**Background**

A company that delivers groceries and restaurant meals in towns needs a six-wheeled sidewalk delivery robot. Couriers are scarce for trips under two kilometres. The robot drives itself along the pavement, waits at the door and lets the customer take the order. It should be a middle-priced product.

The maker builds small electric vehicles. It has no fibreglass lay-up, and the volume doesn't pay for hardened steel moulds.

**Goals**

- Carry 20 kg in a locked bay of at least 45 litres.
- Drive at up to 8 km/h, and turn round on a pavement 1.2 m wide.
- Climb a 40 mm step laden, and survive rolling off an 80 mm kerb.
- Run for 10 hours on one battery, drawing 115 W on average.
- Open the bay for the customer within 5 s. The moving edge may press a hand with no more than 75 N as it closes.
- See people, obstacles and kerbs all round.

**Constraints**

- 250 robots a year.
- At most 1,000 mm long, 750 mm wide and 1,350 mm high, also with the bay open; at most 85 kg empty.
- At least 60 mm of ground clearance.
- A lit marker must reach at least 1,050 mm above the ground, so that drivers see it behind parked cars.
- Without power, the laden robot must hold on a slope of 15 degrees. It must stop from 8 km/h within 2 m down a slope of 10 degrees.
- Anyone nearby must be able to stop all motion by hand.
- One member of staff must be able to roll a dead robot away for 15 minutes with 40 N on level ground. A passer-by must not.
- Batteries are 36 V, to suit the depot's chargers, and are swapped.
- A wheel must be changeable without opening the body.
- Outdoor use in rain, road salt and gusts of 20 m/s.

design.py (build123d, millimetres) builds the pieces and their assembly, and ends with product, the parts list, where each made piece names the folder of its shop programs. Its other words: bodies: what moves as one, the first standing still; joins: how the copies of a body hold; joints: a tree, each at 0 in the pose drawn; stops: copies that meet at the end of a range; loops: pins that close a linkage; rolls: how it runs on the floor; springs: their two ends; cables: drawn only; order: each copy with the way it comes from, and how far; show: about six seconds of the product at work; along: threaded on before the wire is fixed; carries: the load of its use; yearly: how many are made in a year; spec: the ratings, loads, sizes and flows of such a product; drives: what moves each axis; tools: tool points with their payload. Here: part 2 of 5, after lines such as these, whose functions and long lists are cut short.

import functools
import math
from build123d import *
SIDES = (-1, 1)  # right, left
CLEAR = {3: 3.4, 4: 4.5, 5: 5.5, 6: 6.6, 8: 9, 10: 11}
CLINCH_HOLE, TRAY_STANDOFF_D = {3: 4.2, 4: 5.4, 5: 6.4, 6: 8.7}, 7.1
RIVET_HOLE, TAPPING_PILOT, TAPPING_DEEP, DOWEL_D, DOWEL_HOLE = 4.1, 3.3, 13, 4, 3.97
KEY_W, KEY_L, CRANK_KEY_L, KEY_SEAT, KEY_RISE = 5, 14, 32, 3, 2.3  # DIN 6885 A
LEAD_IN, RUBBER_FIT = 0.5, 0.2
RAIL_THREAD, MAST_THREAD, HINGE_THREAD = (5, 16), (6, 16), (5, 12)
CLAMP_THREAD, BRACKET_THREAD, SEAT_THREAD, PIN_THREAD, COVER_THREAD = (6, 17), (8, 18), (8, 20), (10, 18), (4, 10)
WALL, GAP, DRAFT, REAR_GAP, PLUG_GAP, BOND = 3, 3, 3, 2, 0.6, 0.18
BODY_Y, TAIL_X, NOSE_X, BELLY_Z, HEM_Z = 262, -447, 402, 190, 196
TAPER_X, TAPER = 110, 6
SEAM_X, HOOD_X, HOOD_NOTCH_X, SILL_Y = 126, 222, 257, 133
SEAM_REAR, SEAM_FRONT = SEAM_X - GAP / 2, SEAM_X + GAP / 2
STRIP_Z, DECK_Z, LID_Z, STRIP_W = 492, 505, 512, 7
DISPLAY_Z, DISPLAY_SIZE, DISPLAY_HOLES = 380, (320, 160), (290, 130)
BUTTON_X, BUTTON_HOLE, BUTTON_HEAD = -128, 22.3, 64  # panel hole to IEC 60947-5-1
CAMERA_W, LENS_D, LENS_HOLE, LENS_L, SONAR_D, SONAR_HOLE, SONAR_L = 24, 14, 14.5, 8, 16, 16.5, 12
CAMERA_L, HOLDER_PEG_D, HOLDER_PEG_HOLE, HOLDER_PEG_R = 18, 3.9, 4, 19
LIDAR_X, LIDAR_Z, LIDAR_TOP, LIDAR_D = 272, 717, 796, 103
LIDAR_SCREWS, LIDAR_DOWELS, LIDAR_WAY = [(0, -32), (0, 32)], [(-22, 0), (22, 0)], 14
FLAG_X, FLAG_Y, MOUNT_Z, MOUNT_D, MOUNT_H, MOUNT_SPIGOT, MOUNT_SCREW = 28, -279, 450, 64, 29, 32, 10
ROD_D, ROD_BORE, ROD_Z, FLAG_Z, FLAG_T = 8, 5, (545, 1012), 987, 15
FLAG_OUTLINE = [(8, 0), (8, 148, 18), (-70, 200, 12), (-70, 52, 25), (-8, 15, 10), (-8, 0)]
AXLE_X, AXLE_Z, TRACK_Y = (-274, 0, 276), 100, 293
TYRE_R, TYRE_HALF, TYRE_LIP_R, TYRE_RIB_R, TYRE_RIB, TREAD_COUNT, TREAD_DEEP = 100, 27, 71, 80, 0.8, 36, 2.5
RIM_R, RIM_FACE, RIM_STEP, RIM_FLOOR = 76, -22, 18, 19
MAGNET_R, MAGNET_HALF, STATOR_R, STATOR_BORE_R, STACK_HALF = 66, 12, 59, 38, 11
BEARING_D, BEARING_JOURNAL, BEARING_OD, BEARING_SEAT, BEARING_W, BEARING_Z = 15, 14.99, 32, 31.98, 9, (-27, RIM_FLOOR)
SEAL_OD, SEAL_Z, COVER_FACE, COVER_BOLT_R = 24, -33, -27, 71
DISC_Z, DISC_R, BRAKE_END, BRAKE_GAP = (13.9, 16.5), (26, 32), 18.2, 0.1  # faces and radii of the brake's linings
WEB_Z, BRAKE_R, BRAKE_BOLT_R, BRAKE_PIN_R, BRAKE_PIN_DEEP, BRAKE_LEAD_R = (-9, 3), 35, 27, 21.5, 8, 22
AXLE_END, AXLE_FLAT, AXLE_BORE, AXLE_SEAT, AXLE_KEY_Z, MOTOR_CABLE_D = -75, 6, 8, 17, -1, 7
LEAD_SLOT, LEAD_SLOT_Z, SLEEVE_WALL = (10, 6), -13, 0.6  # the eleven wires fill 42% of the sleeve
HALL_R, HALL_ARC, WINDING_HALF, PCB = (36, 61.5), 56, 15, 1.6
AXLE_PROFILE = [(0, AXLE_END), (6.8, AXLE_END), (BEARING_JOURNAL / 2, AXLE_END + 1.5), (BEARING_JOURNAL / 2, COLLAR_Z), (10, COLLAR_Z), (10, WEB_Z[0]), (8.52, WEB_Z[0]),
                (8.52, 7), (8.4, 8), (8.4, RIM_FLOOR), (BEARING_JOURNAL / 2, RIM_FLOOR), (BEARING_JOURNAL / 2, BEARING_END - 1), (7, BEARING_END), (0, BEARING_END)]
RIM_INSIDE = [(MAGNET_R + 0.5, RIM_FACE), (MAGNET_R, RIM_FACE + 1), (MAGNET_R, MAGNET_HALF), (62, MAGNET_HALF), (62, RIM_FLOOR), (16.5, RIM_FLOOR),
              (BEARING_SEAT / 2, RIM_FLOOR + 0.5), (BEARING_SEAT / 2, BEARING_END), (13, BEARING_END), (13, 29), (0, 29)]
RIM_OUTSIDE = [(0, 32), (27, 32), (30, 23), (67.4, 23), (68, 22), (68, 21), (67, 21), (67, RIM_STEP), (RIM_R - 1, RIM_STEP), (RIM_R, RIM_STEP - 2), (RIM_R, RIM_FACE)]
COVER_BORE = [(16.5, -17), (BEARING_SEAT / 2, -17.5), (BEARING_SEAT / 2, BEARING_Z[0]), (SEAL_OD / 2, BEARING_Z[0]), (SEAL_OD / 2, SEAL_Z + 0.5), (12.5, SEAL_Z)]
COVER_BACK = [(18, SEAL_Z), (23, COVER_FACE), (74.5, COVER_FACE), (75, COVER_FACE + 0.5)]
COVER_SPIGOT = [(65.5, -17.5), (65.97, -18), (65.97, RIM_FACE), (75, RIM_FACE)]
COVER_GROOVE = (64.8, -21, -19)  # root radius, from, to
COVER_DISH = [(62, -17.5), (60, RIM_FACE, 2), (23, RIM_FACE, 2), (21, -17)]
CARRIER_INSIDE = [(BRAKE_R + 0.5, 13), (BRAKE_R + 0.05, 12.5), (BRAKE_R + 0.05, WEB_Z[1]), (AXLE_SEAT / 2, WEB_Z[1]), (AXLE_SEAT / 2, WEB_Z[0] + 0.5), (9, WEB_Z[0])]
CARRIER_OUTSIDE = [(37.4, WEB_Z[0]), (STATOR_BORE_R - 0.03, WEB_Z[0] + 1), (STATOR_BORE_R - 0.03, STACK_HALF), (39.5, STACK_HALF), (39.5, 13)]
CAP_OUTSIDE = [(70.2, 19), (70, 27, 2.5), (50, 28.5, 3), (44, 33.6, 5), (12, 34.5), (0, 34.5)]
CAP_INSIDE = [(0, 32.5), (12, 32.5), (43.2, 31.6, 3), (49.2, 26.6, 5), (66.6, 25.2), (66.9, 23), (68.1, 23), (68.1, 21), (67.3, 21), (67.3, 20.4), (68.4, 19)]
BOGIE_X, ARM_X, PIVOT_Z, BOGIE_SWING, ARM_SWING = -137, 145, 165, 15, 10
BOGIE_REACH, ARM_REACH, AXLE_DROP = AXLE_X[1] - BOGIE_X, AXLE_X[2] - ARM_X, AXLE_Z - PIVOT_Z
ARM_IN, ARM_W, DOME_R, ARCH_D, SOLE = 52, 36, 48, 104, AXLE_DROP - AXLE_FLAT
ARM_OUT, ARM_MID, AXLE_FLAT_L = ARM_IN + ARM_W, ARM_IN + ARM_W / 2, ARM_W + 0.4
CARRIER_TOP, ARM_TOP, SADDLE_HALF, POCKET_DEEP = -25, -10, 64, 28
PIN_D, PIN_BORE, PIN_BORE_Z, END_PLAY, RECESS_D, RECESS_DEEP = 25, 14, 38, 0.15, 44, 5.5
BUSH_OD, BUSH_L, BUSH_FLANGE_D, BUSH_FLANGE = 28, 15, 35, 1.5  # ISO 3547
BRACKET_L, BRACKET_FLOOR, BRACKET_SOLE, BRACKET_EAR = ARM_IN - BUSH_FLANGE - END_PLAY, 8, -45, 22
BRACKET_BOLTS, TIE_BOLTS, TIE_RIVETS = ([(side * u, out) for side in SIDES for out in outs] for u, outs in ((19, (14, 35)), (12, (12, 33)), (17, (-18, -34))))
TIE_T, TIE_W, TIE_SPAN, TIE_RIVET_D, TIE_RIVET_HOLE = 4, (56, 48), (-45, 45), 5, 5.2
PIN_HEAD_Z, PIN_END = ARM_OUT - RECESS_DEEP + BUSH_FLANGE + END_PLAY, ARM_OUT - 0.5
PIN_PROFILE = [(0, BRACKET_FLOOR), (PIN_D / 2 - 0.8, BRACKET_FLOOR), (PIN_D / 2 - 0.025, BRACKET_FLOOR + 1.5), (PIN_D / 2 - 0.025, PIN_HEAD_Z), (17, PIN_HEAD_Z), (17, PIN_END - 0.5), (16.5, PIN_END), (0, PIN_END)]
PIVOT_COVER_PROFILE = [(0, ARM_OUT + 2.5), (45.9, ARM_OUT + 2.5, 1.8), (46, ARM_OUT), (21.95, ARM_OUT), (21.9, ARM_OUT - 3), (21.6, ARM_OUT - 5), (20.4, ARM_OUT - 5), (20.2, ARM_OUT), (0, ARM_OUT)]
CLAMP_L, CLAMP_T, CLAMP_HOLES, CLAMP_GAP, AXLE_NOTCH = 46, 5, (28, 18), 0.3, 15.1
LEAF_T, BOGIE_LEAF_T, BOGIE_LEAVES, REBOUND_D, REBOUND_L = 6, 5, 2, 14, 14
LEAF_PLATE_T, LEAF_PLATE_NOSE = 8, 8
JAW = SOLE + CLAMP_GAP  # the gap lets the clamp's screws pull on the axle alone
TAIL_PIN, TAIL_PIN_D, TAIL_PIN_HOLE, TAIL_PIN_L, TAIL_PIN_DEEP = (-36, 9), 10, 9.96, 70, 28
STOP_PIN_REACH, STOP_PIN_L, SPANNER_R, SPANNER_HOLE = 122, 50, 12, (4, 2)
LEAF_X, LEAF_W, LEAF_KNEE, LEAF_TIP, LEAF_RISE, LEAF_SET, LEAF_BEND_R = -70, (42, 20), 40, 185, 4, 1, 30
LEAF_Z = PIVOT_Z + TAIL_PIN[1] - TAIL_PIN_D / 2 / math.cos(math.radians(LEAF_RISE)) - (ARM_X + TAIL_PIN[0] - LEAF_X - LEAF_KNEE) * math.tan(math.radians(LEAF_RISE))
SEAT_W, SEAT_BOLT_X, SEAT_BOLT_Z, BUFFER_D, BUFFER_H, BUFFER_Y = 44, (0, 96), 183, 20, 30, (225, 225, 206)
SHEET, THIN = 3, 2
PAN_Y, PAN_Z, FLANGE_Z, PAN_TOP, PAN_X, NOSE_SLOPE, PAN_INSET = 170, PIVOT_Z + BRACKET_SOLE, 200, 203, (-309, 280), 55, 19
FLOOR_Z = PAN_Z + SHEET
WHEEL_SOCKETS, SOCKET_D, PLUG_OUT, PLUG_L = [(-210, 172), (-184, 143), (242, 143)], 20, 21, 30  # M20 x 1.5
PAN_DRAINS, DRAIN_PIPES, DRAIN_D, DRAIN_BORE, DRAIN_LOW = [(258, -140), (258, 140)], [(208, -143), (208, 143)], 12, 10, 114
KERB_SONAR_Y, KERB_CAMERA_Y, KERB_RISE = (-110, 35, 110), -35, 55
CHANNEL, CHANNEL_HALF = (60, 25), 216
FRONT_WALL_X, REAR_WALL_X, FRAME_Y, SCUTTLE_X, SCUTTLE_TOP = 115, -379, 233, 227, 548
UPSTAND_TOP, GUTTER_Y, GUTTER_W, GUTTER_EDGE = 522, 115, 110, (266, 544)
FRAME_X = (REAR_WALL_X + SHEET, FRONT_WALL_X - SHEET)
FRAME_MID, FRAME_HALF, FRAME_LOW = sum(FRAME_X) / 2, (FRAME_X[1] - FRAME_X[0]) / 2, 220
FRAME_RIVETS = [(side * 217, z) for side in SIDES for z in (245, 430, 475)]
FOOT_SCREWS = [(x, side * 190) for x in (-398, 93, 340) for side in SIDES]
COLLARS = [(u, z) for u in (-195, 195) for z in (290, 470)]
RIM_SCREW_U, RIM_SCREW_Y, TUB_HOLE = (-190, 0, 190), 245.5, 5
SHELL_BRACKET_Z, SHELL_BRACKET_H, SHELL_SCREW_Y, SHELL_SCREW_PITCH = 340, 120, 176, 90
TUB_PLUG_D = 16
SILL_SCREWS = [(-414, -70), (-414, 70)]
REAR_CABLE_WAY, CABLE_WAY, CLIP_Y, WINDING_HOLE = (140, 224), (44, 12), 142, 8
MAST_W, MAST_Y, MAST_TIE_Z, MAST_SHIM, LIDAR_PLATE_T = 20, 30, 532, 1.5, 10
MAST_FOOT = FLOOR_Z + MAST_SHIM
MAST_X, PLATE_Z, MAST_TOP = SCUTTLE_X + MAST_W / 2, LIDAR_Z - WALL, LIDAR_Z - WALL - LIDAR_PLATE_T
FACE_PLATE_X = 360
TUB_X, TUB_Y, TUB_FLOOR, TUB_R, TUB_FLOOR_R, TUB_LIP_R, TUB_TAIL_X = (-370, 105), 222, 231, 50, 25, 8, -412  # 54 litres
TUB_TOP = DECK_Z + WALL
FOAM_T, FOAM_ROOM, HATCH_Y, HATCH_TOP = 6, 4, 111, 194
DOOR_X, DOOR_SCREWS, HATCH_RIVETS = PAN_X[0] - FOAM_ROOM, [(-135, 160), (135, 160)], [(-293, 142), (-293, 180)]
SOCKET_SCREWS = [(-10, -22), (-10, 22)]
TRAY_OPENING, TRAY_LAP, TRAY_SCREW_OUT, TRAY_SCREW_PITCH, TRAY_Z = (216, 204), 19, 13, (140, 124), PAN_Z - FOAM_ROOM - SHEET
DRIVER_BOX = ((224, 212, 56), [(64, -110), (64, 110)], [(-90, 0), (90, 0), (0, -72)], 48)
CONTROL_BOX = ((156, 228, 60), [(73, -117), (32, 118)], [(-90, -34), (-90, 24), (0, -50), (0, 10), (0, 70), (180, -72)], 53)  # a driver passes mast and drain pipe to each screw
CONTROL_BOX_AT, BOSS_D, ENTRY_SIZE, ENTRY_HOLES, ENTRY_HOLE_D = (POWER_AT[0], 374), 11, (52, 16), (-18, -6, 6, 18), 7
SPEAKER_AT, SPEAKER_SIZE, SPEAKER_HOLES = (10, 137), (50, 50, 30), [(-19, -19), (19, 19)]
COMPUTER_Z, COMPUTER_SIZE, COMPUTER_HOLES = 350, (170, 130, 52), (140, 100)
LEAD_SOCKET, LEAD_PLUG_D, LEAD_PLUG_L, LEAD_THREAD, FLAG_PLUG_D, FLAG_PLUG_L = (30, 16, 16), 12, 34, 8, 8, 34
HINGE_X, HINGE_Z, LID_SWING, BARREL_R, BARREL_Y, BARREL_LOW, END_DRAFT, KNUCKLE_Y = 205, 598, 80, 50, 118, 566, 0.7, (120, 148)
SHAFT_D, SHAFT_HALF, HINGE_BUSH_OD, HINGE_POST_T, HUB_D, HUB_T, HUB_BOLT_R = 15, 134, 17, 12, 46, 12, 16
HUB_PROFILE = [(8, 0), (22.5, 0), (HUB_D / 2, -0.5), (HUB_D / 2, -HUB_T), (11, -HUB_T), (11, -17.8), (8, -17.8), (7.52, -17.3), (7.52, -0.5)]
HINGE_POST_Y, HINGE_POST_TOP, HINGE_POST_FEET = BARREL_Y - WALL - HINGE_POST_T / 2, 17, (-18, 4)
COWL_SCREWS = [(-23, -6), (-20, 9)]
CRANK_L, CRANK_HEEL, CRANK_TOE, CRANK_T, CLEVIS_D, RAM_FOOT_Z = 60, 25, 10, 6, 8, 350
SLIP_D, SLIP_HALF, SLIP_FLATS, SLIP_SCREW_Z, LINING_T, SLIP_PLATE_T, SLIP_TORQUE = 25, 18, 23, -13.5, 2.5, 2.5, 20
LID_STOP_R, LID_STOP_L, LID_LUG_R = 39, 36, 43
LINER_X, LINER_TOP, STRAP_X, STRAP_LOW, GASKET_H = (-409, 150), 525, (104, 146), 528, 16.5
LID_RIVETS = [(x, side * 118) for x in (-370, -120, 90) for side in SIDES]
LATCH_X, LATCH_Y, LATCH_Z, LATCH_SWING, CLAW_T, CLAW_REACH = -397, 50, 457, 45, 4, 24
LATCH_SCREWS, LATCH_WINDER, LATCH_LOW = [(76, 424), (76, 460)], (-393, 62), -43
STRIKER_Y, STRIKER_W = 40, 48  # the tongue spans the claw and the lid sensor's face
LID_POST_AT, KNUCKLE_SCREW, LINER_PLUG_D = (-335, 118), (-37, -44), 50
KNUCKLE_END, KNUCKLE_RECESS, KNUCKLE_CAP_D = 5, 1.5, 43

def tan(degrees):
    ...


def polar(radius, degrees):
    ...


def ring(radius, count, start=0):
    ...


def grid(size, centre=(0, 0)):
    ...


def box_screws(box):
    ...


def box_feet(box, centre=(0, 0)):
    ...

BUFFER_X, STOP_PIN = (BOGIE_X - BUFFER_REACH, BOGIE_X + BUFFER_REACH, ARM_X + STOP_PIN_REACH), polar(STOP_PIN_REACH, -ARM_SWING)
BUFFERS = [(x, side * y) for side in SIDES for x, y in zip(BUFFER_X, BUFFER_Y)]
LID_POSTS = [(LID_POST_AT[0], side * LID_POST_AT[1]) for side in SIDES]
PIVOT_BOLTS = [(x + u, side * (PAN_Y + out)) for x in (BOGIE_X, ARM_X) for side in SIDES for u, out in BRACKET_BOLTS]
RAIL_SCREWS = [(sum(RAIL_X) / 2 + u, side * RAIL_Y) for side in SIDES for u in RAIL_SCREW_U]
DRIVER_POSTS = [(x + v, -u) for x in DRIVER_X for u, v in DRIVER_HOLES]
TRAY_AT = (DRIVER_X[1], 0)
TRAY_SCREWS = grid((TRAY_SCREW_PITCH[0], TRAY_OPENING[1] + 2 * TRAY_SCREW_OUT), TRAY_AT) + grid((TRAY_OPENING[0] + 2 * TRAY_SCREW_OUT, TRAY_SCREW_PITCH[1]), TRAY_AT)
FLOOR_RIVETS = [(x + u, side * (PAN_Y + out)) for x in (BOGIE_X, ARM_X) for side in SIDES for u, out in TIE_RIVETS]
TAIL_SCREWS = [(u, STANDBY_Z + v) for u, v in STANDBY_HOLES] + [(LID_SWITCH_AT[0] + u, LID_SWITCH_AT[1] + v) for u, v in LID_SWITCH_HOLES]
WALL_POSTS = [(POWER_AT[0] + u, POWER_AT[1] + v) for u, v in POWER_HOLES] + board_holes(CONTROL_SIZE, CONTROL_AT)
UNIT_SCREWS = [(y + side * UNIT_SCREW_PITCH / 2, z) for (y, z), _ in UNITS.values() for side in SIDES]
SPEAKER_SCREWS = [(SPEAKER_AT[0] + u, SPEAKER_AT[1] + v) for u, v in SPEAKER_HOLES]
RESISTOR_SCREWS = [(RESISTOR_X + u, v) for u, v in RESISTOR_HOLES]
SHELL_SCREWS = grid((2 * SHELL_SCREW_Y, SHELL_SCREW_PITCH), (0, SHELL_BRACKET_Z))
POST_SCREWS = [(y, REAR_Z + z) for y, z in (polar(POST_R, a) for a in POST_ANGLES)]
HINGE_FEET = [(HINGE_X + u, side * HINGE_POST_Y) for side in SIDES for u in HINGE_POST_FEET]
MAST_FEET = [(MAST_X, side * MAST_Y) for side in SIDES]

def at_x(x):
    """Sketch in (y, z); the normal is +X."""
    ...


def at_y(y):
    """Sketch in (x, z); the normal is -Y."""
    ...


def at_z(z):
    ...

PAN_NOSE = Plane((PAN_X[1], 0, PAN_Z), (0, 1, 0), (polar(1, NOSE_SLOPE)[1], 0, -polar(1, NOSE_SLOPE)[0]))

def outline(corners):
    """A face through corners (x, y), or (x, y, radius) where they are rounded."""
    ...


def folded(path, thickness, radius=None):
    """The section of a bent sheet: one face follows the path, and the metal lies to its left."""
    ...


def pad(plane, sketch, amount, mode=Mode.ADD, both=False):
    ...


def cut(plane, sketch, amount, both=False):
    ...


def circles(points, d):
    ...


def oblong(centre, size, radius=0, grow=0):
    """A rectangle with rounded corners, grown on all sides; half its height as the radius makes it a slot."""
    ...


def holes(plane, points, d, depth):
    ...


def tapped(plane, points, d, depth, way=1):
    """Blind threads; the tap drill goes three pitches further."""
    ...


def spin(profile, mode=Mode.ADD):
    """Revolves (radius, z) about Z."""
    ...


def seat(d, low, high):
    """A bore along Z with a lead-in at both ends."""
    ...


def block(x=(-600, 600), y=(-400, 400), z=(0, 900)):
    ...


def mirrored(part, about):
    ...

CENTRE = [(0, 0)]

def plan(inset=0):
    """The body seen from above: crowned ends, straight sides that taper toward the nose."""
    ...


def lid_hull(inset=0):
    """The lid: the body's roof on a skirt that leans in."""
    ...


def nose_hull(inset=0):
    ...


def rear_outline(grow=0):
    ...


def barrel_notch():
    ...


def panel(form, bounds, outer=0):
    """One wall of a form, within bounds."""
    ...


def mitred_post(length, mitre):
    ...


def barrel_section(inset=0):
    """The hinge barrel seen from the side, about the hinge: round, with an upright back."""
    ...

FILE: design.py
@functools.cache
def make_right_knuckle():
    """The barrel's end cap, which turns with the lid; Z outward from the robot's middle."""
    ear = KNUCKLE_Y[1] - SHAFT_HALF - SHEET
    with BuildPart() as part:
        pad(at_z(KNUCKLE_Y[0]), barrel_section(), KNUCKLE_Y[1] - KNUCKLE_Y[0])
        fillet(part.faces().sort_by(Axis.Z)[-1].edges().sort_by(Axis.Y)[1:], 7)
        cut(at_z(KNUCKLE_Y[0]), barrel_section(WALL), KNUCKLE_Y[1] - KNUCKLE_Y[0] - KNUCKLE_END)
        cut(at_z(KNUCKLE_Y[1]), barrel_section(14), -KNUCKLE_RECESS)
        holes(at_z(KNUCKLE_Y[1]), CENTRE, KNUCKLE_CAP_D, -KNUCKLE_END)  # the hub's screws are driven through here
        cut(at_z(SHAFT_HALF - 1), oblong((-BARREL_R, BARREL_LOW - HINGE_Z), (10, 16)), SHEET + 2)  # the arm's way
        with BuildSketch(at_z(SHAFT_HALF - 4)):  # saddle on the hub
            Circle(HUB_D / 2 + 5)
            Circle(HUB_D / 2 + 0.25, mode=Mode.SUBTRACT)
            add(oblong((0, -10), (80, 40)), mode=Mode.SUBTRACT)
        extrude(amount=14)
        cut(at_z(SHAFT_HALF - 1), oblong((15, 15), (30, 30)), SHEET + 2)  # the way of the arm's lug
        pad(at_z(KNUCKLE_Y[1]), oblong((KNUCKLE_SCREW[0], KNUCKLE_SCREW[1] + 7), (12, 26), 6), -ear)  # screwed to the arm
        holes(at_z(KNUCKLE_Y[1]), [KNUCKLE_SCREW], TAPPING_PILOT, -ear)
    return part.part


def make_left_knuckle():
    return mirrored(make_right_knuckle(), Plane.YZ)


def make_flag_mount():
    """Z outward from the side panel; the spigot reaches the frame."""
    stem, reach = -FLAG_Y - BODY_Y, BODY_Y - FRAME_Y
    with BuildPart() as part:
        spin([(0, -reach), (MOUNT_SPIGOT / 2 - 1, -reach), (MOUNT_SPIGOT / 2, 1 - reach), (MOUNT_SPIGOT / 2, 0), (MOUNT_D / 2, 0), (MOUNT_D / 2, MOUNT_H, 5), (0, MOUNT_H)])
        spin([(0, 14 - reach), (MOUNT_SPIGOT / 2 - 3, 14 - reach), (MOUNT_SPIGOT / 2 - 3, 2.5), (MOUNT_D / 2 - 2.5, 2.5), (MOUNT_D / 2 - 2.5, MOUNT_H - 2, 3), (0, MOUNT_H - 2)], Mode.SUBTRACT)
        pad(at_y(MOUNT_D / 2 + 2), circles([(0, stem)], 19), 18)
        holes(at_y(MOUNT_D / 2 + 2), [(0, stem)], 12.2, 18)
        cut(at_z(-reach), oblong((0, 0), (26, 12), 6), reach + 4)
        holes(at_z(-reach), [(0, side * MOUNT_SCREW) for side in SIDES], TAPPING_PILOT, reach)
    return part.part


def make_flag_rod():
    with BuildPart() as part:
        pad(at_z(0), circles(CENTRE, ROD_D), ROD_Z[1] - ROD_Z[0])
        holes(at_z(0), CENTRE, ROD_BORE, ROD_Z[1] - ROD_Z[0])
    return part.part


def make_flag():
    with BuildPart() as part:
        pad(at_y(0), outline(FLAG_OUTLINE), FLAG_T / 2, both=True)
        fillet(part.edges().filter_by(Axis.Y, reverse=True).filter_by(lambda e: e.center().Z > 0.1), 5)
        holes(at_z(0), CENTRE, ROD_D + 0.2, ROD_Z[1] - FLAG_Z)
        with BuildSketch(at_y(0)):  # hollow round the lamp
            add(outline(FLAG_OUTLINE))
            offset(amount=-2.5)
            split(bisect_by=at_y(ROD_Z[1] - FLAG_Z), keep=Keep.BOTTOM)
        extrude(amount=FLAG_T / 2 - 1.5, both=True, mode=Mode.SUBTRACT)
        holes(at_z(0), [(-20, 0)], 3, 30)  # drain
    return part.part


# ---------------------------------------------------------------- lid and cargo bay

def make_lid_skin():
    with BuildPart() as part:
        panel(lid_hull, block(x=(-600, SEAM_X - 0.5), z=(LID_Z, 900)))
        cut(at_x(REAR_WALL_X), rear_outline(GAP), -100)
        holes(at_z(LINER_TOP), [(BUTTON_X, 0)], BUTTON_HOLE, 100)
    return part.part


def make_lid_nose():
    with BuildPart() as part:
        panel(nose_hull, block(x=(SEAM_X + 1, HOOD_X - GAP), z=(LID_Z, 900)))
        cut(at_z(LINER_TOP), barrel_notch(), 100)
    return part.part


def make_lid_strap():  # bonded under the seam between skin and nose
    with BuildPart() as part:
        panel(lid_hull, block(x=STRAP_X, z=(STRAP_LOW, 900)), WALL + BOND)
    return part.part


def liner_form(inset=0):
    (back, front), half = (LINER_X[0] + inset, LINER_X[1] - inset), BODY_Y - WALL - BOND - inset
    with BuildPart() as body:
        pad(at_z(DECK_Z), outline([(back, -half, 64 - inset), (front, -half, 46 - inset), (front, half, 46 - inset), (back, half, 64 - inset)]), LINER_TOP - inset - DECK_Z)
        draft(body.faces().filter_by(Axis.Z, reverse=True), at_z(LID_Z), DRAFT)
        fillet(body.faces().sort_by(Axis.Z)[-1].edges(), 6.5 - inset)
    return body.part


def striker_slot():
    return oblong((LATCH_X, STRIKER_Y), (8, STRIKER_W + 12), 4)


def make_lid_liner():
    with BuildPart() as part:
        panel(liner_form, block(z=(LID_Z, 900)))
        cut(at_z(LID_Z), striker_slot(), 20)
        holes(at_z(LID_Z), LID_RIVETS, RIVET_HOLE, 20)
        holes(at_z(LID_Z), LID_POSTS, CLEAR[4], 20)
        holes(at_z(LID_Z), [(BUTTON_X, 0)], LINER_PLUG_D, 20)  # for the stop switch's spanner
    return part.part


LID_POST_TOP, LID_POST_UP = lid_hull(WALL).find_intersection_points(Axis((*LID_POST_AT, LIDAR_TOP), (0, 0, -1)))[0]
LID_POST_L, LID_POST_MITRE = LID_POST_TOP.Z - LINER_TOP - SHEET - 0.1, LID_POST_UP.get_angle(Vector(0, 0, 1))


def make_lid_post():  # takes a hand on the lid straight to the arm
    return mitred_post(LID_POST_L, LID_POST_MITRE)


def tub_outline(grow=0):
    return oblong((sum(TUB_X) / 2, 0), (TUB_X[1] - TUB_X[0], 2 * TUB_Y), TUB_R, grow)


@functools.cache
def tub_form(grow=0):
    with BuildPart() as body:
        pad(at_z(TUB_FLOOR - grow), tub_outline(grow), TUB_TOP - TUB_FLOOR)
        draft(body.faces().filter_by(Axis.Z, reverse=True), Plane((0, 0, TUB_TOP), z_dir=(0, 0, -1)), DRAFT)
        fillet(body.faces().sort_by(Axis.Z)[0].edges(), TUB_FLOOR_R + grow)
        add(block((-440, 160), (-290, 290), (TUB_TOP - grow, TUB_TOP + 15)))
        rim = body.faces().filter_by(Axis.Z).sort_by(Axis.Z)[1]
        fillet(rim.inner_wires()[0].edges(), TUB_LIP_R - grow)
    return body.part


def tub_rim():
    with BuildSketch() as sketch:
        add(plan(1.5))
        add(oblong(((TUB_TAIL_X + SEAM_REAR) / 2, 0), (SEAM_REAR - TUB_TAIL_X, 600)), mode=Mode.INTERSECT)
        add(oblong((LATCH_X - 15, STRIKER_Y), (40, STRIKER_W + 16), 6), mode=Mode.SUBTRACT)
    return sketch.sketch


RIM_SCREWS = [(FRAME_MID + u, side * RIM_SCREW_Y) for side in SIDES for u in RIM_SCREW_U]


TUB_PLUGS = [Plane(point, z_dir=way) for y, z in SHELL_SCREWS for point, way in tub_form().find_intersection_points(Axis((FRONT_WALL_X, y, z), (-1, 0, 0)))[:1]]


def make_tub():  # the front shell's screws are reached through four plugged holes
    with BuildPart() as part:
        add(tub_form(WALL))
        pad(at_z(PAN_TOP), tub_rim(), TUB_TOP + 5 - PAN_TOP, Mode.INTERSECT)
        add(tub_form(), mode=Mode.SUBTRACT)
        holes(at_z(DECK_Z), RIM_SCREWS, TUB_HOLE, WALL)
        for plane in TUB_PLUGS:
            cut(plane, circles(CENTRE, TUB_PLUG_D), 2 * WALL, both=True)
    return part.part


def make_lid_gasket():  # drawn free: the shut lid presses it down by 2.5, which takes 60 N a metre, or 37 N m about the hinge
    with BuildPart() as part:
        pad(at_z(TUB_TOP), tub_outline(TUB_LIP_R + 10.5), GASKET_H)
        cut(at_z(TUB_TOP), tub_outline(TUB_LIP_R + 0.5), GASKET_H)
        fillet(part.faces().sort_by(Axis.Z)[-1].edges(), 4)
    return part.part


@functools.cache
def make_left_lid_arm():  # its lug meets a pin in the hinge post when the lid is fully open
    hinge, outer = (HINGE_X, HINGE_Z), SHAFT_HALF + SHEET
    with BuildSketch() as side:
        add(outline([(-385, LID_Z), (140, LID_Z), (140, 534), (178, 545, 20), (HINGE_X + 19, HINGE_Z - 12), (HINGE_X - 20, HINGE_Z + 10), (160, 572, 12), (60, 572), (-385, 550, 5)]))
        add(circles([hinge], HUB_D))
        with Locations(hinge):
            add(outline([(0, TAIL_PIN_D / 2), (LID_LUG_R, TAIL_PIN_D / 2, 1), (LID_LUG_R - 2, 15, 3), (0, HUB_D / 2 - 0.5)]), rotation=LID_SWING - 90)
    with BuildPart() as part:
        pad(at_x(-400), folded([(106, LINER_TOP), (outer, LINER_TOP), (outer, 640)], SHEET), 650)
        pad(at_y(200), side.sketch, 200, Mode.INTERSECT)
        holes(at_y(outer), [(HINGE_X + u, HINGE_Z) for u in (-HUB_BOLT_R, 0, HUB_BOLT_R)], CLEAR[5], SHEET)
        holes(at_y(outer), [(HINGE_X + KNUCKLE_SCREW[0], HINGE_Z + KNUCKLE_SCREW[1])], CLEAR[4], SHEET)
        holes(at_z(LINER_TOP), LID_RIVETS[1::2], RIVET_HOLE, SHEET)
        holes(at_z(LINER_TOP), [LID_POST_AT], CLEAR[4], SHEET)
    return part.part


def make_right_lid_arm():
    return mirrored(make_left_lid_arm(), Plane.XZ)


def make_striker():
    base, back, bar = LINER_TOP + SHEET, LATCH_X - SHEET / 2, LID_RIVETS[0][0]
    with BuildPart() as part:
        pad(at_y(STRIKER_Y), folded([(-380, base + SHEET), (back, base + SHEET), (back, LATCH_Z + CLAW_REACH - 7)], SHEET), STRIKER_W / 2, both=True)
        pad(at_y(0), folded([(bar - 15, base), (bar + 18, base), (bar + 18, base + 20)], SHEET), 129, both=True)
        cut(at_x(back), oblong((LATCH_Y, LATCH_Z + CLAW_REACH + 7), (12, 14), 2), SHEET)
        holes(at_z(base), LID_RIVETS[:2], RIVET_HOLE, SHEET)
    return part.part


def d_section(play=0):
    """The latch motor's shaft of 8, with its flat."""
    with BuildSketch() as sketch:
        Circle(4 + play)
        add(oblong((0, -6.3 - play), (12, 6)), mode=Mode.SUBTRACT)
    return sketch.sketch


# The claw catches the striker 5 above its seat. Dry, with friction 0.3, it pulls 80 N at 2 above and 120 N at 0.5.
# The gasket asks 10 N of it while the actuator presses the lid, and 43 N if it does not.
def make_claw():
    hook = CLAW_REACH + 0.1
    with BuildPart() as part:
        pad(at_z(0), outline([(-14, -10, 8), (10, -10, 8), (10, 10, 6), (-5, 12, 3), (-5, hook, 2), (12, hook), (16, hook + 1.5, 1), (16, hook + 7, 2), (-14, hook + 9, 6)]), CLAW_T)
        cut(at_z(0), d_section(0.1), CLAW_T)
    return part.part


def keyway(bore):
    reach = bore / 2 + KEY_RISE
    return oblong((reach / 2, 0), (reach, KEY_W))


def key_outline(z, length=KEY_L):
    return oblong((0, z), (KEY_W, length), KEY_W / 2)


SHAFT_KEYS = [(9 - SHAFT_HALF, KEY_L), (SHAFT_HALF - 9, KEY_L), (0, CRANK_KEY_L)]  # place, length


def make_hinge_shaft():
    with BuildPart() as part:
        Cylinder(SHAFT_D / 2, 2 * SHAFT_HALF)
        chamfer(part.edges().filter_by(GeomType.CIRCLE), LEAD_IN)
        for z, length in SHAFT_KEYS:
            cut(at_x(SHAFT_D / 2 - KEY_SEAT), key_outline(z, length), KEY_W)
        for end in SIDES:
            tapped(at_z(end * SHAFT_HALF), CENTRE, *HINGE_THREAD, -end)
    return part.part


def make_hinge_hub():
    with BuildPart() as part:
        spin(HUB_PROFILE)
        cut(at_z(0), keyway(SHAFT_D), -20)
        holes(at_z(0), ring(HUB_BOLT_R, 2), 5, -HUB_T)
    return part.part


CRANK_EYE = polar(CRANK_L, LID_SWING / 2)


def crank_plate(stock=0):
    """With stock, its holes are left that much small for the reamer."""
    spread = math.degrees(math.acos((CRANK_HEEL - CRANK_TOE) / CRANK_L))
    right, left = (LID_SWING / 2 + side * spread for side in SIDES)
    with BuildPart() as part:
        with BuildSketch():
            with BuildLine():
                heel = ThreePointArc(*(polar(CRANK_HEEL, a) for a in (left, LID_SWING / 2 + 180, right)))
                toe = ThreePointArc(*(Vector(CRANK_EYE) + polar(CRANK_TOE, a) for a in (right, LID_SWING / 2, left)))
                Line(heel @ 1, toe @ 0)
                Line(toe @ 1, heel @ 0)
            make_face()
        extrude(amount=CRANK_T / 2, both=True)
        cut(at_z(0), circles(CENTRE, SLIP_D - stock) + circles([CRANK_EYE], CLEVIS_D - stock), CRANK_T, both=True)
    return part.part


def make_crank():  # it runs on the slip hub between two linings: 2 x 1550 N x 0.34 x 19 = 20 N m
    return crank_plate()


def make_hinge_post():
    foot, half = DECK_Z - HINGE_Z, HINGE_POST_T / 2
    with BuildPart() as part:
        pad(at_z(0), outline([(-29, foot), (14, foot), (17, HINGE_POST_TOP, 15), (-29, HINGE_POST_TOP, 10)]), half, both=True)
        seat(HINGE_BUSH_OD, -half, half)
        holes(at_z(-half), COWL_SCREWS, 4, HINGE_POST_T)
        holes(at_z(-half), [(0, -LID_STOP_R)], TAIL_PIN_HOLE, HINGE_POST_T)
        tapped(at_y(foot), [(u, 0) for u in HINGE_POST_FEET], *HINGE_THREAD, -1)
    return part.part


# ---------------------------------------------------------------- wheels

def lead_slot(grow=0):
    return oblong((0, LEAD_SLOT_Z), LEAD_SLOT, LEAD_SLOT[1] / 2, grow)


def make_axle():  # hollow for the motor's cable
    middle = PAN_Y + ARM_MID - TRACK_Y
    with BuildPart() as part:
        spin(AXLE_PROFILE)
        holes(at_z(AXLE_END), CENTRE, AXLE_BORE, LEAD_SLOT_Z + LEAD_SLOT[1] / 2 - AXLE_END)
        cut(at_y(0), lead_slot(), 12)
        cut(at_y(-AXLE_FLAT), oblong((0, middle), (20, AXLE_FLAT_L)), 5)
        cut(at_y(KEY_SEAT - AXLE_SEAT / 2), key_outline(AXLE_KEY_Z), KEY_W)
    return part.part


BRAKE_SCREWS, BRAKE_PINS, COVER_SCREWS = ring(BRAKE_BOLT_R, 3, 60), ring(BRAKE_PIN_R, 2), ring(COVER_BOLT_R, 6)


def make_stator_carrier():
    with BuildPart() as part:
        spin(CARRIER_INSIDE + CARRIER_OUTSIDE)
        cut(at_z(0), keyway(AXLE_SEAT), 15, both=True)
        holes(at_z(WEB_Z[0]), BRAKE_SCREWS + [(BRAKE_LEAD_R, 0)], CLEAR[3], WEB_Z[1] - WEB_Z[0])
    return part.part


def make_rim():
    with BuildPart() as part:
        spin(RIM_INSIDE + RIM_OUTSIDE)
        tapped(at_z(RIM_FACE), COVER_SCREWS, *COVER_THREAD)
        holes(at_z(RIM_FLOOR), BRAKE_PINS, DOWEL_HOLE, BRAKE_PIN_DEEP)
    return part.part


def make_motor_cover():
    root, low, high = COVER_GROOVE
    with BuildPart() as part:
        spin(COVER_BORE + COVER_BACK + COVER_SPIGOT[::-1] + COVER_DISH)
        spin([(root, low), (70, low), (70, high), (root, high)], Mode.SUBTRACT)
        holes(at_z(COVER_FACE), COVER_SCREWS, CLEAR[4], RIM_FACE - COVER_FACE)
    return part.part


def tyre_section(sink=0):
    half, top = TYRE_HALF - sink, TYRE_R - sink
    return [(TYRE_LIP_R, -half), (top - 6, -half, 15 - sink), (top, -7, 20), (top, 7, 20), (top - 6, half, 15 - sink), (TYRE_LIP_R, half)]


def make_tyre():
    with BuildPart() as grooves:
        with BuildSketch():
            with Locations((TYRE_R - 5, 0)):
                Rectangle(34, 2.4, rotation=42)
        extrude(amount=TYRE_HALF + 1, both=True)
        spin(tyre_section(TREAD_DEEP), Mode.SUBTRACT)
        Cylinder(86, 4 * TYRE_HALF, mode=Mode.SUBTRACT)
        Cylinder(2 * TYRE_R, 5, mode=Mode.SUBTRACT)
    with BuildPart() as part:
        spin(tyre_section())
        for side in SIDES:  # the rib on each sidewall
            spin([(TYRE_RIB_R + r, side * (TYRE_HALF + z)) for r, z in ((-1.5, 0), (-0.7, TYRE_RIB), (0.7, TYRE_RIB), (1.5, 0))])
        holes(at_z(RIM_STEP), CENTRE, 2 * RIM_R + 0.1, -60)
        with PolarLocations(0, TREAD_COUNT):
            add(grooves.part, mode=Mode.SUBTRACT)
    return part.part


def make_hub_cap():
    with BuildPart() as part:
        spin(CAP_OUTSIDE + CAP_INSIDE)
    return part.part


def make_hall_board():
    with BuildPart() as part:
        with BuildSketch():
            Circle(HALL_R[1])
            Circle(HALL_R[0], mode=Mode.SUBTRACT)
            Polygon((0, 0), polar(100, -90 - HALL_ARC / 2), polar(100, -90 + HALL_ARC / 2), align=None, mode=Mode.INTERSECT)
        extrude(amount=PCB)
    return part.part


def make_stator():  # 18 wound teeth
    with BuildPart() as part:
        Cylinder(STATOR_R, 2 * STACK_HALF)
        Cylinder(STATOR_BORE_R, 2 * STACK_HALF, mode=Mode.SUBTRACT)
        with PolarLocations(STATOR_R, 18):
            Box(8, 2.5, 2 * STACK_HALF, mode=Mode.SUBTRACT)
        with PolarLocations(49, 18, 10):
            Box(11, 13, 2 * WINDING_HALF)
    return part.part


def make_magnet_ring():  # 20 poles
    with BuildPart() as part:
        Cylinder(MAGNET_R - 0.03, 2 * MAGNET_HALF)
        Cylinder(STATOR_R + 1, 2 * MAGNET_HALF, mode=Mode.SUBTRACT)
        with PolarLocations(STATOR_R + 1, 20):
            Box(6, 2, 2 * MAGNET_HALF, mode=Mode.SUBTRACT)
    return part.part


def make_brake_body():  # armature and end plate grip the disc from both sides, so that the air gap is set within the unit
    low, high, wall = DISC_Z[0] - BRAKE_GAP, DISC_Z[1] + BRAKE_GAP, DISC_R[1] + 0.6
    with BuildPart() as part:
        spin([(12, WEB_Z[1]), (BRAKE_R, WEB_Z[1]), (BRAKE_R, BRAKE_END), (DISC_R[0], BRAKE_END), (DISC_R[0], high), (wall, high), (wall, low), (12, low)])
        holes(at_z(WEB_Z[1]), BRAKE_SCREWS, 3, 6)
    return part.part


def make_brake_disc():  # it floats on the rim's two pins, which find any pair of its six countersunk holes
    (low, high), hub = DISC_Z, DISC_R[0] - 0.6
    with BuildPart() as part:
        spin([(17, low), (DISC_R[1], low), (DISC_R[1], high), (hub, high), (hub, BRAKE_END), (17, BRAKE_END)])
        with Locations(at_z(BRAKE_END)), PolarLocations(BRAKE_PIN_R, 6):
            CounterSinkHole(DOWEL_D / 2 + 0.1, DOWEL_D / 2 + 1, counter_sink_angle=90)
    return part.part


# ---------------------------------------------------------------- suspension

def domed(corners, left, right):
    """The pivot's dome on a body whose flanks leave it at those angles."""
    with BuildSketch() as sketch:
        add(outline([polar(DOME_R, left), *corners, polar(DOME_R, right)]))
        with BuildLine():
            ThreePointArc(polar(DOME_R, left), (0, DOME_R), polar(DOME_R, right))
            Line(polar(DOME_R, left), polar(DOME_R, right))
        make_face()
    return sketch.sketch


def flank(angle, y):
    """Where the dome's tangent at that angle reaches the height y."""
    c, s = polar(1, angle)
    return (DOME_R - y * s) / c, y


def clamp_holes(x, out=ARM_MID):
    return grid(CLAMP_HOLES, (x, out))


def axle_notch(x):
    return oblong((x, AXLE_DROP - 10), (AXLE_NOTCH, BEARING_D + 20), AXLE_NOTCH / 2)


def pivot_eye():
    holes(at_z(ARM_OUT), CENTRE, RECESS_D, -RECESS_DEEP)
    seat(BUSH_OD, ARM_IN, ARM_OUT - RECESS_DEEP)


def saddle_pockets():
    return [outline([(side * 24, -52, 7), (side * 57, -52, 7), (side * 55, -20, 7), (side * 24, 42, 7)]) for side in SIDES]


def make_saddle():
    shoulder, waist = 28, CARRIER_TOP + 6
    half = [(*flank(shoulder, waist), 20), (flank(shoulder, waist)[0], SOLE + 5, 7), (CLAMP_L / 2, SOLE)]
    with BuildPart() as part:
        pad(at_z(ARM_IN), domed([(-x, *rest) for x, *rest in half] + half[::-1], 180 - shoulder, shoulder), ARM_W)
        pivot_eye()
        for pocket in saddle_pockets():
            cut(at_z(ARM_IN), pocket, POCKET_DEEP)
        tapped(at_y(SOLE), clamp_holes(0), *CLAMP_THREAD, -1)
    return part.part


def make_wheel_carrier():
    """Built about its axle's x, with the nose toward the saddle at -X."""
    nose = SADDLE_HALF + 8 - BOGIE_REACH
    with BuildPart() as part:
        pad(at_z(0), outline([(nose, SOLE + 5, 7), (-CLAMP_L / 2, JAW), (36, JAW, 10), (36, CARRIER_TOP, 26), (nose, CARRIER_TOP, 14)]), ARM_W / 2, both=True)
        cut(at_z(0), axle_notch(0), ARM_W, both=True)
        tapped(at_y(JAW), clamp_holes(0, 0), *CLAMP_THREAD, -1)
    return part.part


def arm_pocket():
    return outline([(-16, -26, 7), (-6, SOLE + 8, 8), (ARM_REACH - 26, SOLE + 8, 8), (ARM_REACH - 26, ARM_TOP - 8, 8), (52, ARM_TOP - 8, 20), (26, 34, 7), (26, -26, 10)])


@functools.cache
def make_right_arm():
    end = ARM_REACH + 38
    with BuildPart() as part:
        pad(at_z(ARM_IN), domed([(*flank(192, JAW), 36), (end, JAW, 10), (end, ARM_TOP - 26, 14), (ARM_REACH - 4, ARM_TOP, 24), (*flank(32, ARM_TOP), 30)], 192, 32), ARM_W)
        cut(at_z(ARM_IN), axle_notch(ARM_REACH), ARM_W)
        pivot_eye()
        cut(at_z(ARM_IN), arm_pocket(), POCKET_DEEP)
        holes(at_z(ARM_IN), [TAIL_PIN, STOP_PIN], TAIL_PIN_HOLE, TAIL_PIN_DEEP)
        tapped(at_y(JAW), clamp_holes(ARM_REACH), *CLAMP_THREAD, -1)
    return part.part


def make_left_arm():
    return mirrored(make_right_arm(), Plane.YZ)

# The bracket spans the pan's whole wall. A bogie's 4000 N in a drop, 492 N m, leave it as 5.8 kN into the cross member above and the tie plate below.
# Pan, member and plate then stay under 100 MPa, and the rivets take 74 MPa in shear.
def make_pivot_bracket():  # its ears stop the front arm's rebound
    top = FLANGE_Z - PIVOT_Z
    half = [(21, BRACKET_SOLE, 2), (26, 8, 20), (26, BRACKET_EAR, 7), (40, BRACKET_EAR, 2), (40, top)]
    with BuildPart() as part:
        pad(at_z(0), outline(half + [(-x, *rest) for x, *rest in half[::-1]]), BRACKET_L)
        chamfer(part.edges().filter_by(Axis.X).group_by(Axis.Y)[-1].sort_by(Axis.Z)[0], 3)
        spin([(0, 0), (CLEAR[10] / 2, 0), (CLEAR[10] / 2, BRACKET_FLOOR), (PIN_D / 2, BRACKET_FLOOR), (PIN_D / 2, BRACKET_L - LEAD_IN), (PIN_D / 2 + LEAD_IN, BRACKET_L), (0, BRACKET_L)], Mode.SUBTRACT)
        tapped(at_y(top), BRACKET_BOLTS, *BRACKET_THREAD)
        tapped(at_y(BRACKET_SOLE), TIE_BOLTS, *BRACKET_THREAD, -1)
    return part.part


def make_tie_plate():  # ties the bracket's sole to the pan's floor
    half = [(TIE_W[0] / 2, TIE_SPAN[0], 8), (TIE_W[1] / 2, TIE_SPAN[1], 8)]
    with BuildPart() as part:
        pad(at_z(0), outline(half + [(-x, *rest) for x, *rest in half[::-1]]), TIE_T)
        holes(at_z(0), TIE_BOLTS, CLEAR[8], TIE_T)
        holes(at_z(0), TIE_RIVETS, TIE_RIVET_HOLE, TIE_T)
    return part.part


def make_pivot_pin():  # 4000 N at the tyres bend it to 210 MPa, under a third of its yield, and press the outer bush with 44 MPa
    with BuildPart() as part:
        spin(PIN_PROFILE)
        tapped(at_z(BRACKET_FLOOR), CENTRE, *PIN_THREAD)
        holes(at_z(PIN_END), CENTRE, PIN_BORE, PIN_BORE_Z - PIN_END)
        holes(at_z(PIN_END), ring(SPANNER_R, 2), SPANNER_HOLE[0], -SPANNER_HOLE[1])
    return part.part


def make_pivot_cover():
    with BuildPart() as part:
        spin(PIVOT_COVER_PROFILE)
    return part.part


def make_bogie_leaf():
    with BuildPart() as part:
        pad(at_z(0), oblong((0, 0), (2 * BOGIE_REACH + CLAMP_L, ARM_W), 3), BOGIE_LEAF_T)
        holes(at_z(0), [p for x in (-BOGIE_REACH, 0, BOGIE_REACH) for p in clamp_holes(x, 0)], CLEAR[6], BOGIE_LEAF_T)
    return part.part


def make_clamp_plate():
    with BuildPart() as part:
        pad(at_z(0), oblong((0, 0), (CLAMP_L, ARM_W), 3), CLAMP_T)
        holes(at_z(0), clamp_holes(0, 0), CLEAR[6], CLAMP_T)
    return part.part


def make_leaf_plate():  # the front leaf bends over its nose, clear of the screws' holes
    with BuildPart() as part:
        pad(at_z(0), oblong((LEAF_PLATE_NOSE / 2, 0), (CLAMP_L + LEAF_PLATE_NOSE, LEAF_W[0]), 3), LEAF_PLATE_T)
        holes(at_z(0), clamp_holes(0, 0), CLEAR[6], LEAF_PLATE_T)
    return part.part


def make_front_leaf():  # drawn under the robot's weight, 260 N
    half = [(-CLAMP_L, LEAF_W[0] / 2), (LEAF_KNEE + 8, LEAF_W[0] / 2), (LEAF_TIP + 1, LEAF_W[1] / 2)]
    with BuildPart() as part:
        pad(at_y(0), folded([(LEAF_TIP, (LEAF_TIP - LEAF_KNEE) * tan(LEAF_RISE)), (LEAF_KNEE, 0), (-CLAMP_L / 2, 0)], LEAF_T, LEAF_BEND_R), LEAF_W[0], both=True)
        pad(at_z(0), outline(half + [(x, -y) for x, y in half[::-1]]), 30, Mode.INTERSECT, both=True)
        holes(at_z(0), clamp_holes(0, 0), CLEAR[6], -LEAF_T)
    return part.part


SEAT_BOLTS = [(u, SEAT_BOLT_Z - LEAF_Z) for u in SEAT_BOLT_X]


def make_leaf_seat():  # tapped from both faces, so that one piece serves both sides
    nose = SEAT_BOLT_X[1] + 11
    with BuildPart() as part:
        pad(at_z(0), outline([(-CLAMP_L / 2, 0, 3), (CLAMP_L / 2, 0, 12), (nose, 14, 4), (nose, 35, 4), (-CLAMP_L / 2, 35, 4)]), SEAT_W / 2, both=True)
        for side in SIDES:
            tapped(at_z(side * SEAT_W / 2), SEAT_BOLTS, *SEAT_THREAD, -side)
        tapped(at_y(0), clamp_holes(0, 0), *CLAMP_THREAD, -1)
    return part.part


# ---------------------------------------------------------------- pan and frame

def tray_opening():
    return oblong(TRAY_AT, TRAY_OPENING, 4)


def tray_outline():
    """Its ends are notched round the screws of battery socket and mast."""
    with BuildSketch() as sketch:
        add(oblong(TRAY_AT, TRAY_OPENING, 11, TRAY_LAP))
        for end in SIDES:
            add(oblong((TRAY_AT[0] + end * (TRAY_OPENING[0] / 2 + TRAY_LAP), 0), (20, 76), 5), mode=Mode.SUBTRACT)
    return sketch.sketch


def make_driver_tray():  # the drivers' heat sink, and the floor of their box: eight screws from below let it down with all three boards
    with BuildPart() as part:
        pad(at_z(0), tray_outline(), SHEET)
        holes(at_z(0), DRIVER_POSTS, CLINCH_HOLE[3], SHEET)
        holes(at_z(0), TRAY_SCREWS, CLEAR[4], SHEET)
    return part.part


def make_tray_seal():  # drawn free: the tray stops on its standoffs and squeezes it by a third
    with BuildPart() as part:
        pad(at_z(0), tray_outline() - tray_opening(), FOAM_T)
        holes(at_z(0), TRAY_SCREWS, TRAY_STANDOFF_D + 0.4, FOAM_T)
        holes(at_z(0), box_feet(DRIVER_BOX, TRAY_AT), 8.5, FOAM_T)
    return part.part


def make_pan():
    (back, knee), neck = PAN_X, PAN_X[1] - 9
    brow, low, high = knee + (FLANGE_Z - PAN_Z) / tan(NOSE_SLOPE), PAN_Z + 2 * SHEET, FLANGE_Z - SHEET
    side_view = [(back, PAN_Z), (neck, PAN_Z), (neck, low + 2), (knee + 9, low + 6), (brow - 4, high - 3), (brow - 4, PAN_TOP),
                 (REAR_WALL_X, PAN_TOP), (REAR_WALL_X, high - 16), (back, low + 2)]
    with BuildSketch() as wings:
        add(plan())
        Rectangle(1000, 2 * (PAN_Y + 8), mode=Mode.SUBTRACT)
        with Locations(*[(x, side * (PAN_Y + ARM_IN + 26)) for x in (BOGIE_X, ARM_X) for side in SIDES]):
            RectangleRounded(74, 60, 4, mode=Mode.SUBTRACT)
    with BuildPart() as part:
        half = [(PAN_Y, PAN_Z), (PAN_Y, FLANGE_Z), (PAN_Y + 10, FLANGE_Z)]
        pad(at_x(0), folded([(-y, z) for y, z in half[::-1]] + half, SHEET), 450, both=True)
        pad(at_y(0), outline(side_view), 300, Mode.INTERSECT, both=True)
        pad(at_z(FLANGE_Z), wings.sketch, SHEET)
        pad(at_z(PAN_Z), oblong((neck, 0), (8, 2 * (PAN_Y - 10))), SHEET)
        pad(at_y(0), folded([(neck + 3, PAN_Z), (knee, PAN_Z), (brow, FLANGE_Z), (NOSE_X, FLANGE_Z)], SHEET), PAN_Y - SHEET - 0.5, both=True)
        pad(at_z(AXLE_Z), plan(PAN_INSET), 200, Mode.INTERSECT)
        for points, d in ((TRAY_SCREWS, TRAY_STANDOFF_D), (RAIL_SCREWS + SOCKET_SCREWS, CLEAR[5]), (MAST_FEET, CLEAR[6]), (PAN_DRAINS, 6), (DRAIN_PIPES, DRAIN_D + 0.3),
                          (FLOOR_RIVETS, TIE_RIVET_HOLE), (SPEAKER_SCREWS + RESISTOR_SCREWS + box_feet(DRIVER_BOX, TRAY_AT), CLEAR[4])):
            holes(at_z(PAN_Z), points, d, SHEET)
        cut(at_z(PAN_Z), tray_opening(), SHEET)
        holes(Plane((*SPEAKER_AT, PAN_Z)), CENTRE + ring(13, 6), 8, SHEET)  # the speaker's grille
        for points, d in ((PIVOT_BOLTS, CLEAR[8]), (FOOT_SCREWS + BUFFERS, CLINCH_HOLE[6])):
            holes(at_z(FLANGE_Z), points, d, SHEET)
        for points, d in ((WHEEL_SOCKETS, SOCKET_D + 0.2), (HATCH_RIVETS, RIVET_HOLE), ([(BOGIE_X, PIVOT_Z), (ARM_X, PIVOT_Z)], CLEAR[10]),
                          ([(LEAF_X + u, SEAT_BOLT_Z) for u in SEAT_BOLT_X], CLEAR[8])):
            cut(at_y(0), circles(points, d), PAN_Y, both=True)
        holes(PAN_NOSE, [(y, KERB_RISE) for y in KERB_SONAR_Y], SONAR_HOLE, -SHEET)
        holes(PAN_NOSE, [(KERB_CAMERA_Y, KERB_RISE)], LENS_HOLE, -SHEET)
        holes(PAN_NOSE, [(KERB_CAMERA_Y + side * HOLDER_PEG_R, KERB_RISE) for side in SIDES], HOLDER_PEG_HOLE, -SHEET)
    return part.part


def make_seam_sealer():  # closes the corner relief and the seam beside the pan's nose
    knee, top = PAN_X[1] - SHEET * tan(NOSE_SLOPE / 2), FLANGE_Z - SHEET
    brow = knee + (top - FLOOR_Z) / tan(NOSE_SLOPE)
    with BuildPart() as part:
        pad(at_y(0), outline([(knee - 13, FLOOR_Z), (knee, FLOOR_Z, SHEET), (brow, top), (brow - 6, top), (knee + 3, FLOOR_Z + 13), (knee - 13, FLOOR_Z + 9)]), 6, both=True)
        pad(at_x(knee), oblong((0, FLOOR_Z + 50), (12, 100), SHEET), 80, Mode.INTERSECT, both=True)
    return part.part


def make_drain_pipe():  # takes the rain from the hinge's shelf out through the pan's floor
    with BuildPart() as part:
        pad(at_z(DRAIN_LOW), circles(CENTRE, DRAIN_D) - circles(CENTRE, DRAIN_BORE), DECK_Z - DRAIN_LOW)
    return part.part


def make_shelf_dam():  # closes the shelf's back and ends
    back, front = SEAM_REAR + 0.2, SCUTTLE_X - SHEET
    with BuildPart() as part:
        pad(at_y(0), outline([(back, DECK_Z), (front, DECK_Z, SHEET), (front, DECK_Z + 5), (back, DECK_Z + 5)]), FRAME_Y, both=True)
        cut(at_z(DECK_Z), oblong((back + 100, 0), (200, 2 * FRAME_Y), 10, -6), 5)
    return part.part


def make_cross_member():
    w, h = CHANNEL
    with BuildPart() as part:
        pad(at_y(0), oblong((0, h / 2), CHANNEL), CHANNEL_HALF, both=True)
        cut(at_y(0), oblong((0, h / 2 + SHEET), (w - 2 * SHEET, h)), CHANNEL_HALF, both=True)
        holes(at_z(0), [(u, side * (PAN_Y + out)) for side in SIDES for u, out in BRACKET_BOLTS], CLEAR[8], SHEET)
    return part.part


def make_front_bulkhead():  # its shelf carries the hinge; gutters and shelf lead the rain from the hinge's seams to two drain pipes
    path = [(80, PAN_TOP), (FRONT_WALL_X, PAN_TOP), (FRONT_WALL_X, DECK_Z - SHEET), (SCUTTLE_X, DECK_Z - SHEET), (SCUTTLE_X, UPSTAND_TOP)]
    with BuildPart() as part:
        pad(at_y(0), folded(path, SHEET), FRAME_Y, both=True)
        pad(at_y(0), folded([path[-1], (SCUTTLE_X, SCUTTLE_TOP)], SHEET), MAST_Y + 15, both=True)
        for side in SIDES:
            pad(at_y(side * GUTTER_Y), folded([path[-1], (SCUTTLE_X, UPSTAND_TOP + 8), GUTTER_EDGE], SHEET), GUTTER_W / 2, both=True)
        for points, d in ((FRAME_RIVETS, RIVET_HOLE), (WALL_POSTS, CLINCH_HOLE[3]), (UNIT_SCREWS + box_feet(CONTROL_BOX, CONTROL_BOX_AT), CLEAR[4]), (SHELL_SCREWS, CLEAR[5])):
            holes(at_x(FRONT_WALL_X), points, d, -SHEET)
        holes(at_z(PAN_TOP), FOOT_SCREWS[2:4], CLEAR[6], SHEET)
        holes(at_z(DECK_Z), HINGE_FEET, CLEAR[5], -SHEET)
        holes(at_z(DECK_Z), DRAIN_PIPES, DRAIN_D + 0.3, -SHEET)
        for _, y in MAST_FEET:  # slots take up the scatter of the bends; the shims under the mast set the head's gap
            cut(at_x(SCUTTLE_X), oblong((y, MAST_TIE_Z), (CLEAR[5], CLEAR[5] + 2 * MAST_SHIM), CLEAR[5] / 2), -SHEET)
    return part.part


def make_rear_bulkhead():
    with BuildSketch() as foot:
        add(plan(17))
        add(oblong((REAR_WALL_X, 0), (14, 2 * FRAME_Y)))
    with BuildPart() as part:
        pad(at_y(0), folded([(TAIL_X, PAN_TOP), (FRAME_X[0], PAN_TOP), (FRAME_X[0], DECK_Z - 5)], SHEET), FRAME_Y - 3, both=True)
        pad(at_z(FLANGE_Z), foot.sketch, 400, Mode.INTERSECT)
        for points, d in ((FRAME_RIVETS, RIVET_HOLE), (POST_SCREWS + LATCH_SCREWS + TAIL_SCREWS, CLEAR[4])):
            holes(at_x(REAR_WALL_X), points, d, SHEET)
        cut(at_x(REAR_WALL_X), oblong(REAR_CABLE_WAY, CABLE_WAY, CABLE_WAY[1] / 2), SHEET)
        holes(at_z(PAN_TOP), [LATCH_WINDER], WINDING_HOLE, SHEET)  # lets a key wind the latch open
        holes(at_z(PAN_TOP), FOOT_SCREWS[:2], CLEAR[6], SHEET)
        holes(at_z(PAN_TOP), SILL_SCREWS, CLEAR[4], SHEET)
    return part.part


def make_side_frame():  # one piece for both sides: Z outward from its outer face, Y up from the ground
    shoulder, flag = DECK_Z - 12, FLAG_X - FRAME_MID
    with BuildPart() as part:
        pad(at_y(shoulder), folded([(FRAME_HALF, -27), (FRAME_HALF, 0), (-FRAME_HALF, 0), (-FRAME_HALF, -27)], THIN), shoulder - FRAME_LOW)
        pad(at_x(0), folded([(shoulder, -THIN), (DECK_Z, -THIN), (DECK_Z, 20)], THIN), 210, both=True)
        for side in SIDES:
            cut(at_z(0), oblong((side * 75, 355), (110, 190), 25), -THIN)
        holes(at_z(0), COLLARS, CLEAR[5], -THIN)
        cut(at_x(0), circles([(z, y - FRAME_Y) for y, z in FRAME_RIVETS if y > 0], RIVET_HOLE), FRAME_HALF, both=True)
        holes(at_z(0), grid((2 * flag, 2 * MOUNT_SCREW), (0, MOUNT_Z)), CLEAR[4], -THIN)
        holes(at_z(0), [(side * flag, MOUNT_Z) for side in SIDES], FLAG_PLUG_D + 0.2, -THIN)
        holes(at_y(DECK_Z), [(u, RIM_SCREW_Y - FRAME_Y) for u in RIM_SCREW_U], CLINCH_HOLE[4], THIN)
    return part.part


def make_shell_bracket():  # bonded in the front shell
    wall = lambda x: BODY_Y - WALL - 0.05 - (x - TAPER_X) * tan(TAPER)
    with BuildPart() as part:
        pad(at_z(0), folded([(170, wall(170)), (FRONT_WALL_X, wall(FRONT_WALL_X)), (FRONT_WALL_X, SHELL_SCREW_Y - 8)], THIN), SHELL_BRACKET_H / 2, both=True)
        holes(at_x(FRONT_WALL_X), [(SHELL_SCREW_Y, side * SHELL_SCREW_PITCH / 2) for side in SIDES], CLINCH_HOLE[5], THIN)
    return part.part


def make_face_carrier():
    half = [(200, FLANGE_Z), (200, 222, 3), (160, 240, 10), (160, 458, 8)]
    with BuildPart() as part:
        pad(at_y(0), folded([(326, PAN_TOP), (FACE_PLATE_X, PAN_TOP), (FACE_PLATE_X, 470)], THIN), 210, both=True)
        pad(at_x(300), outline(half + [(-y, *rest) for y, *rest in half[::-1]]), 80, Mode.INTERSECT)
        holes(at_z(PAN_TOP), FOOT_SCREWS[4:], CLEAR[6], THIN)
        holes(at_x(FACE_PLATE_X), grid(COMPUTER_HOLES, (0, COMPUTER_Z)) + grid(DISPLAY_HOLES, (0, DISPLAY_Z)), CLEAR[4], -THIN)
        cut(at_x(FACE_PLATE_X), oblong((115, DISPLAY_Z), (30, 50), 8), -THIN)
        for u, v in box_screws(CONTROL_BOX)[::2]:  # a driver's way to the control box's lower screws
            cut(at_x(FACE_PLATE_X), oblong((CONTROL_BOX_AT[0] + u, CONTROL_BOX_AT[1] + v), (20, 20), 6), -THIN)
    return part.part


def make_mast_post():
    with BuildPart() as part:
        pad(at_z(MAST_FOOT), oblong((0, 0), (MAST_W, MAST_W)), MAST_TOP - MAST_FOOT)
        tapped(at_z(MAST_FOOT), CENTRE, *MAST_THREAD)
        tapped(at_z(MAST_TOP), CENTRE, *MAST_THREAD, -1)
        holes(at_x(-MAST_W / 2), [(0, MAST_TIE_Z)], 5, MAST_W)
        holes(at_y(MAST_W / 2), [(0, RAM_FOOT_Z)], CLEVIS_D + 0.1, MAST_W)
    return part.part


MAST_HEADS = [(x - LIDAR_X, y) for x, y in MAST_FEET]
MAST_HEAD_SINK = 6.5


def make_lidar_plate():
    with BuildPart() as part:
        pad(at_z(0), oblong((-8.5, 0), (77, 84), 8), -LIDAR_PLATE_T)
        holes(at_z(0), MAST_HEADS, 11, -MAST_HEAD_SINK)
        for points, d in ((MAST_HEADS, CLEAR[6]), (LIDAR_SCREWS, CLEAR[5]), (LIDAR_DOWELS, DOWEL_HOLE), (CENTRE, LIDAR_WAY)):
            holes(at_z(0), points, d, -LIDAR_PLATE_T)
    return part.part
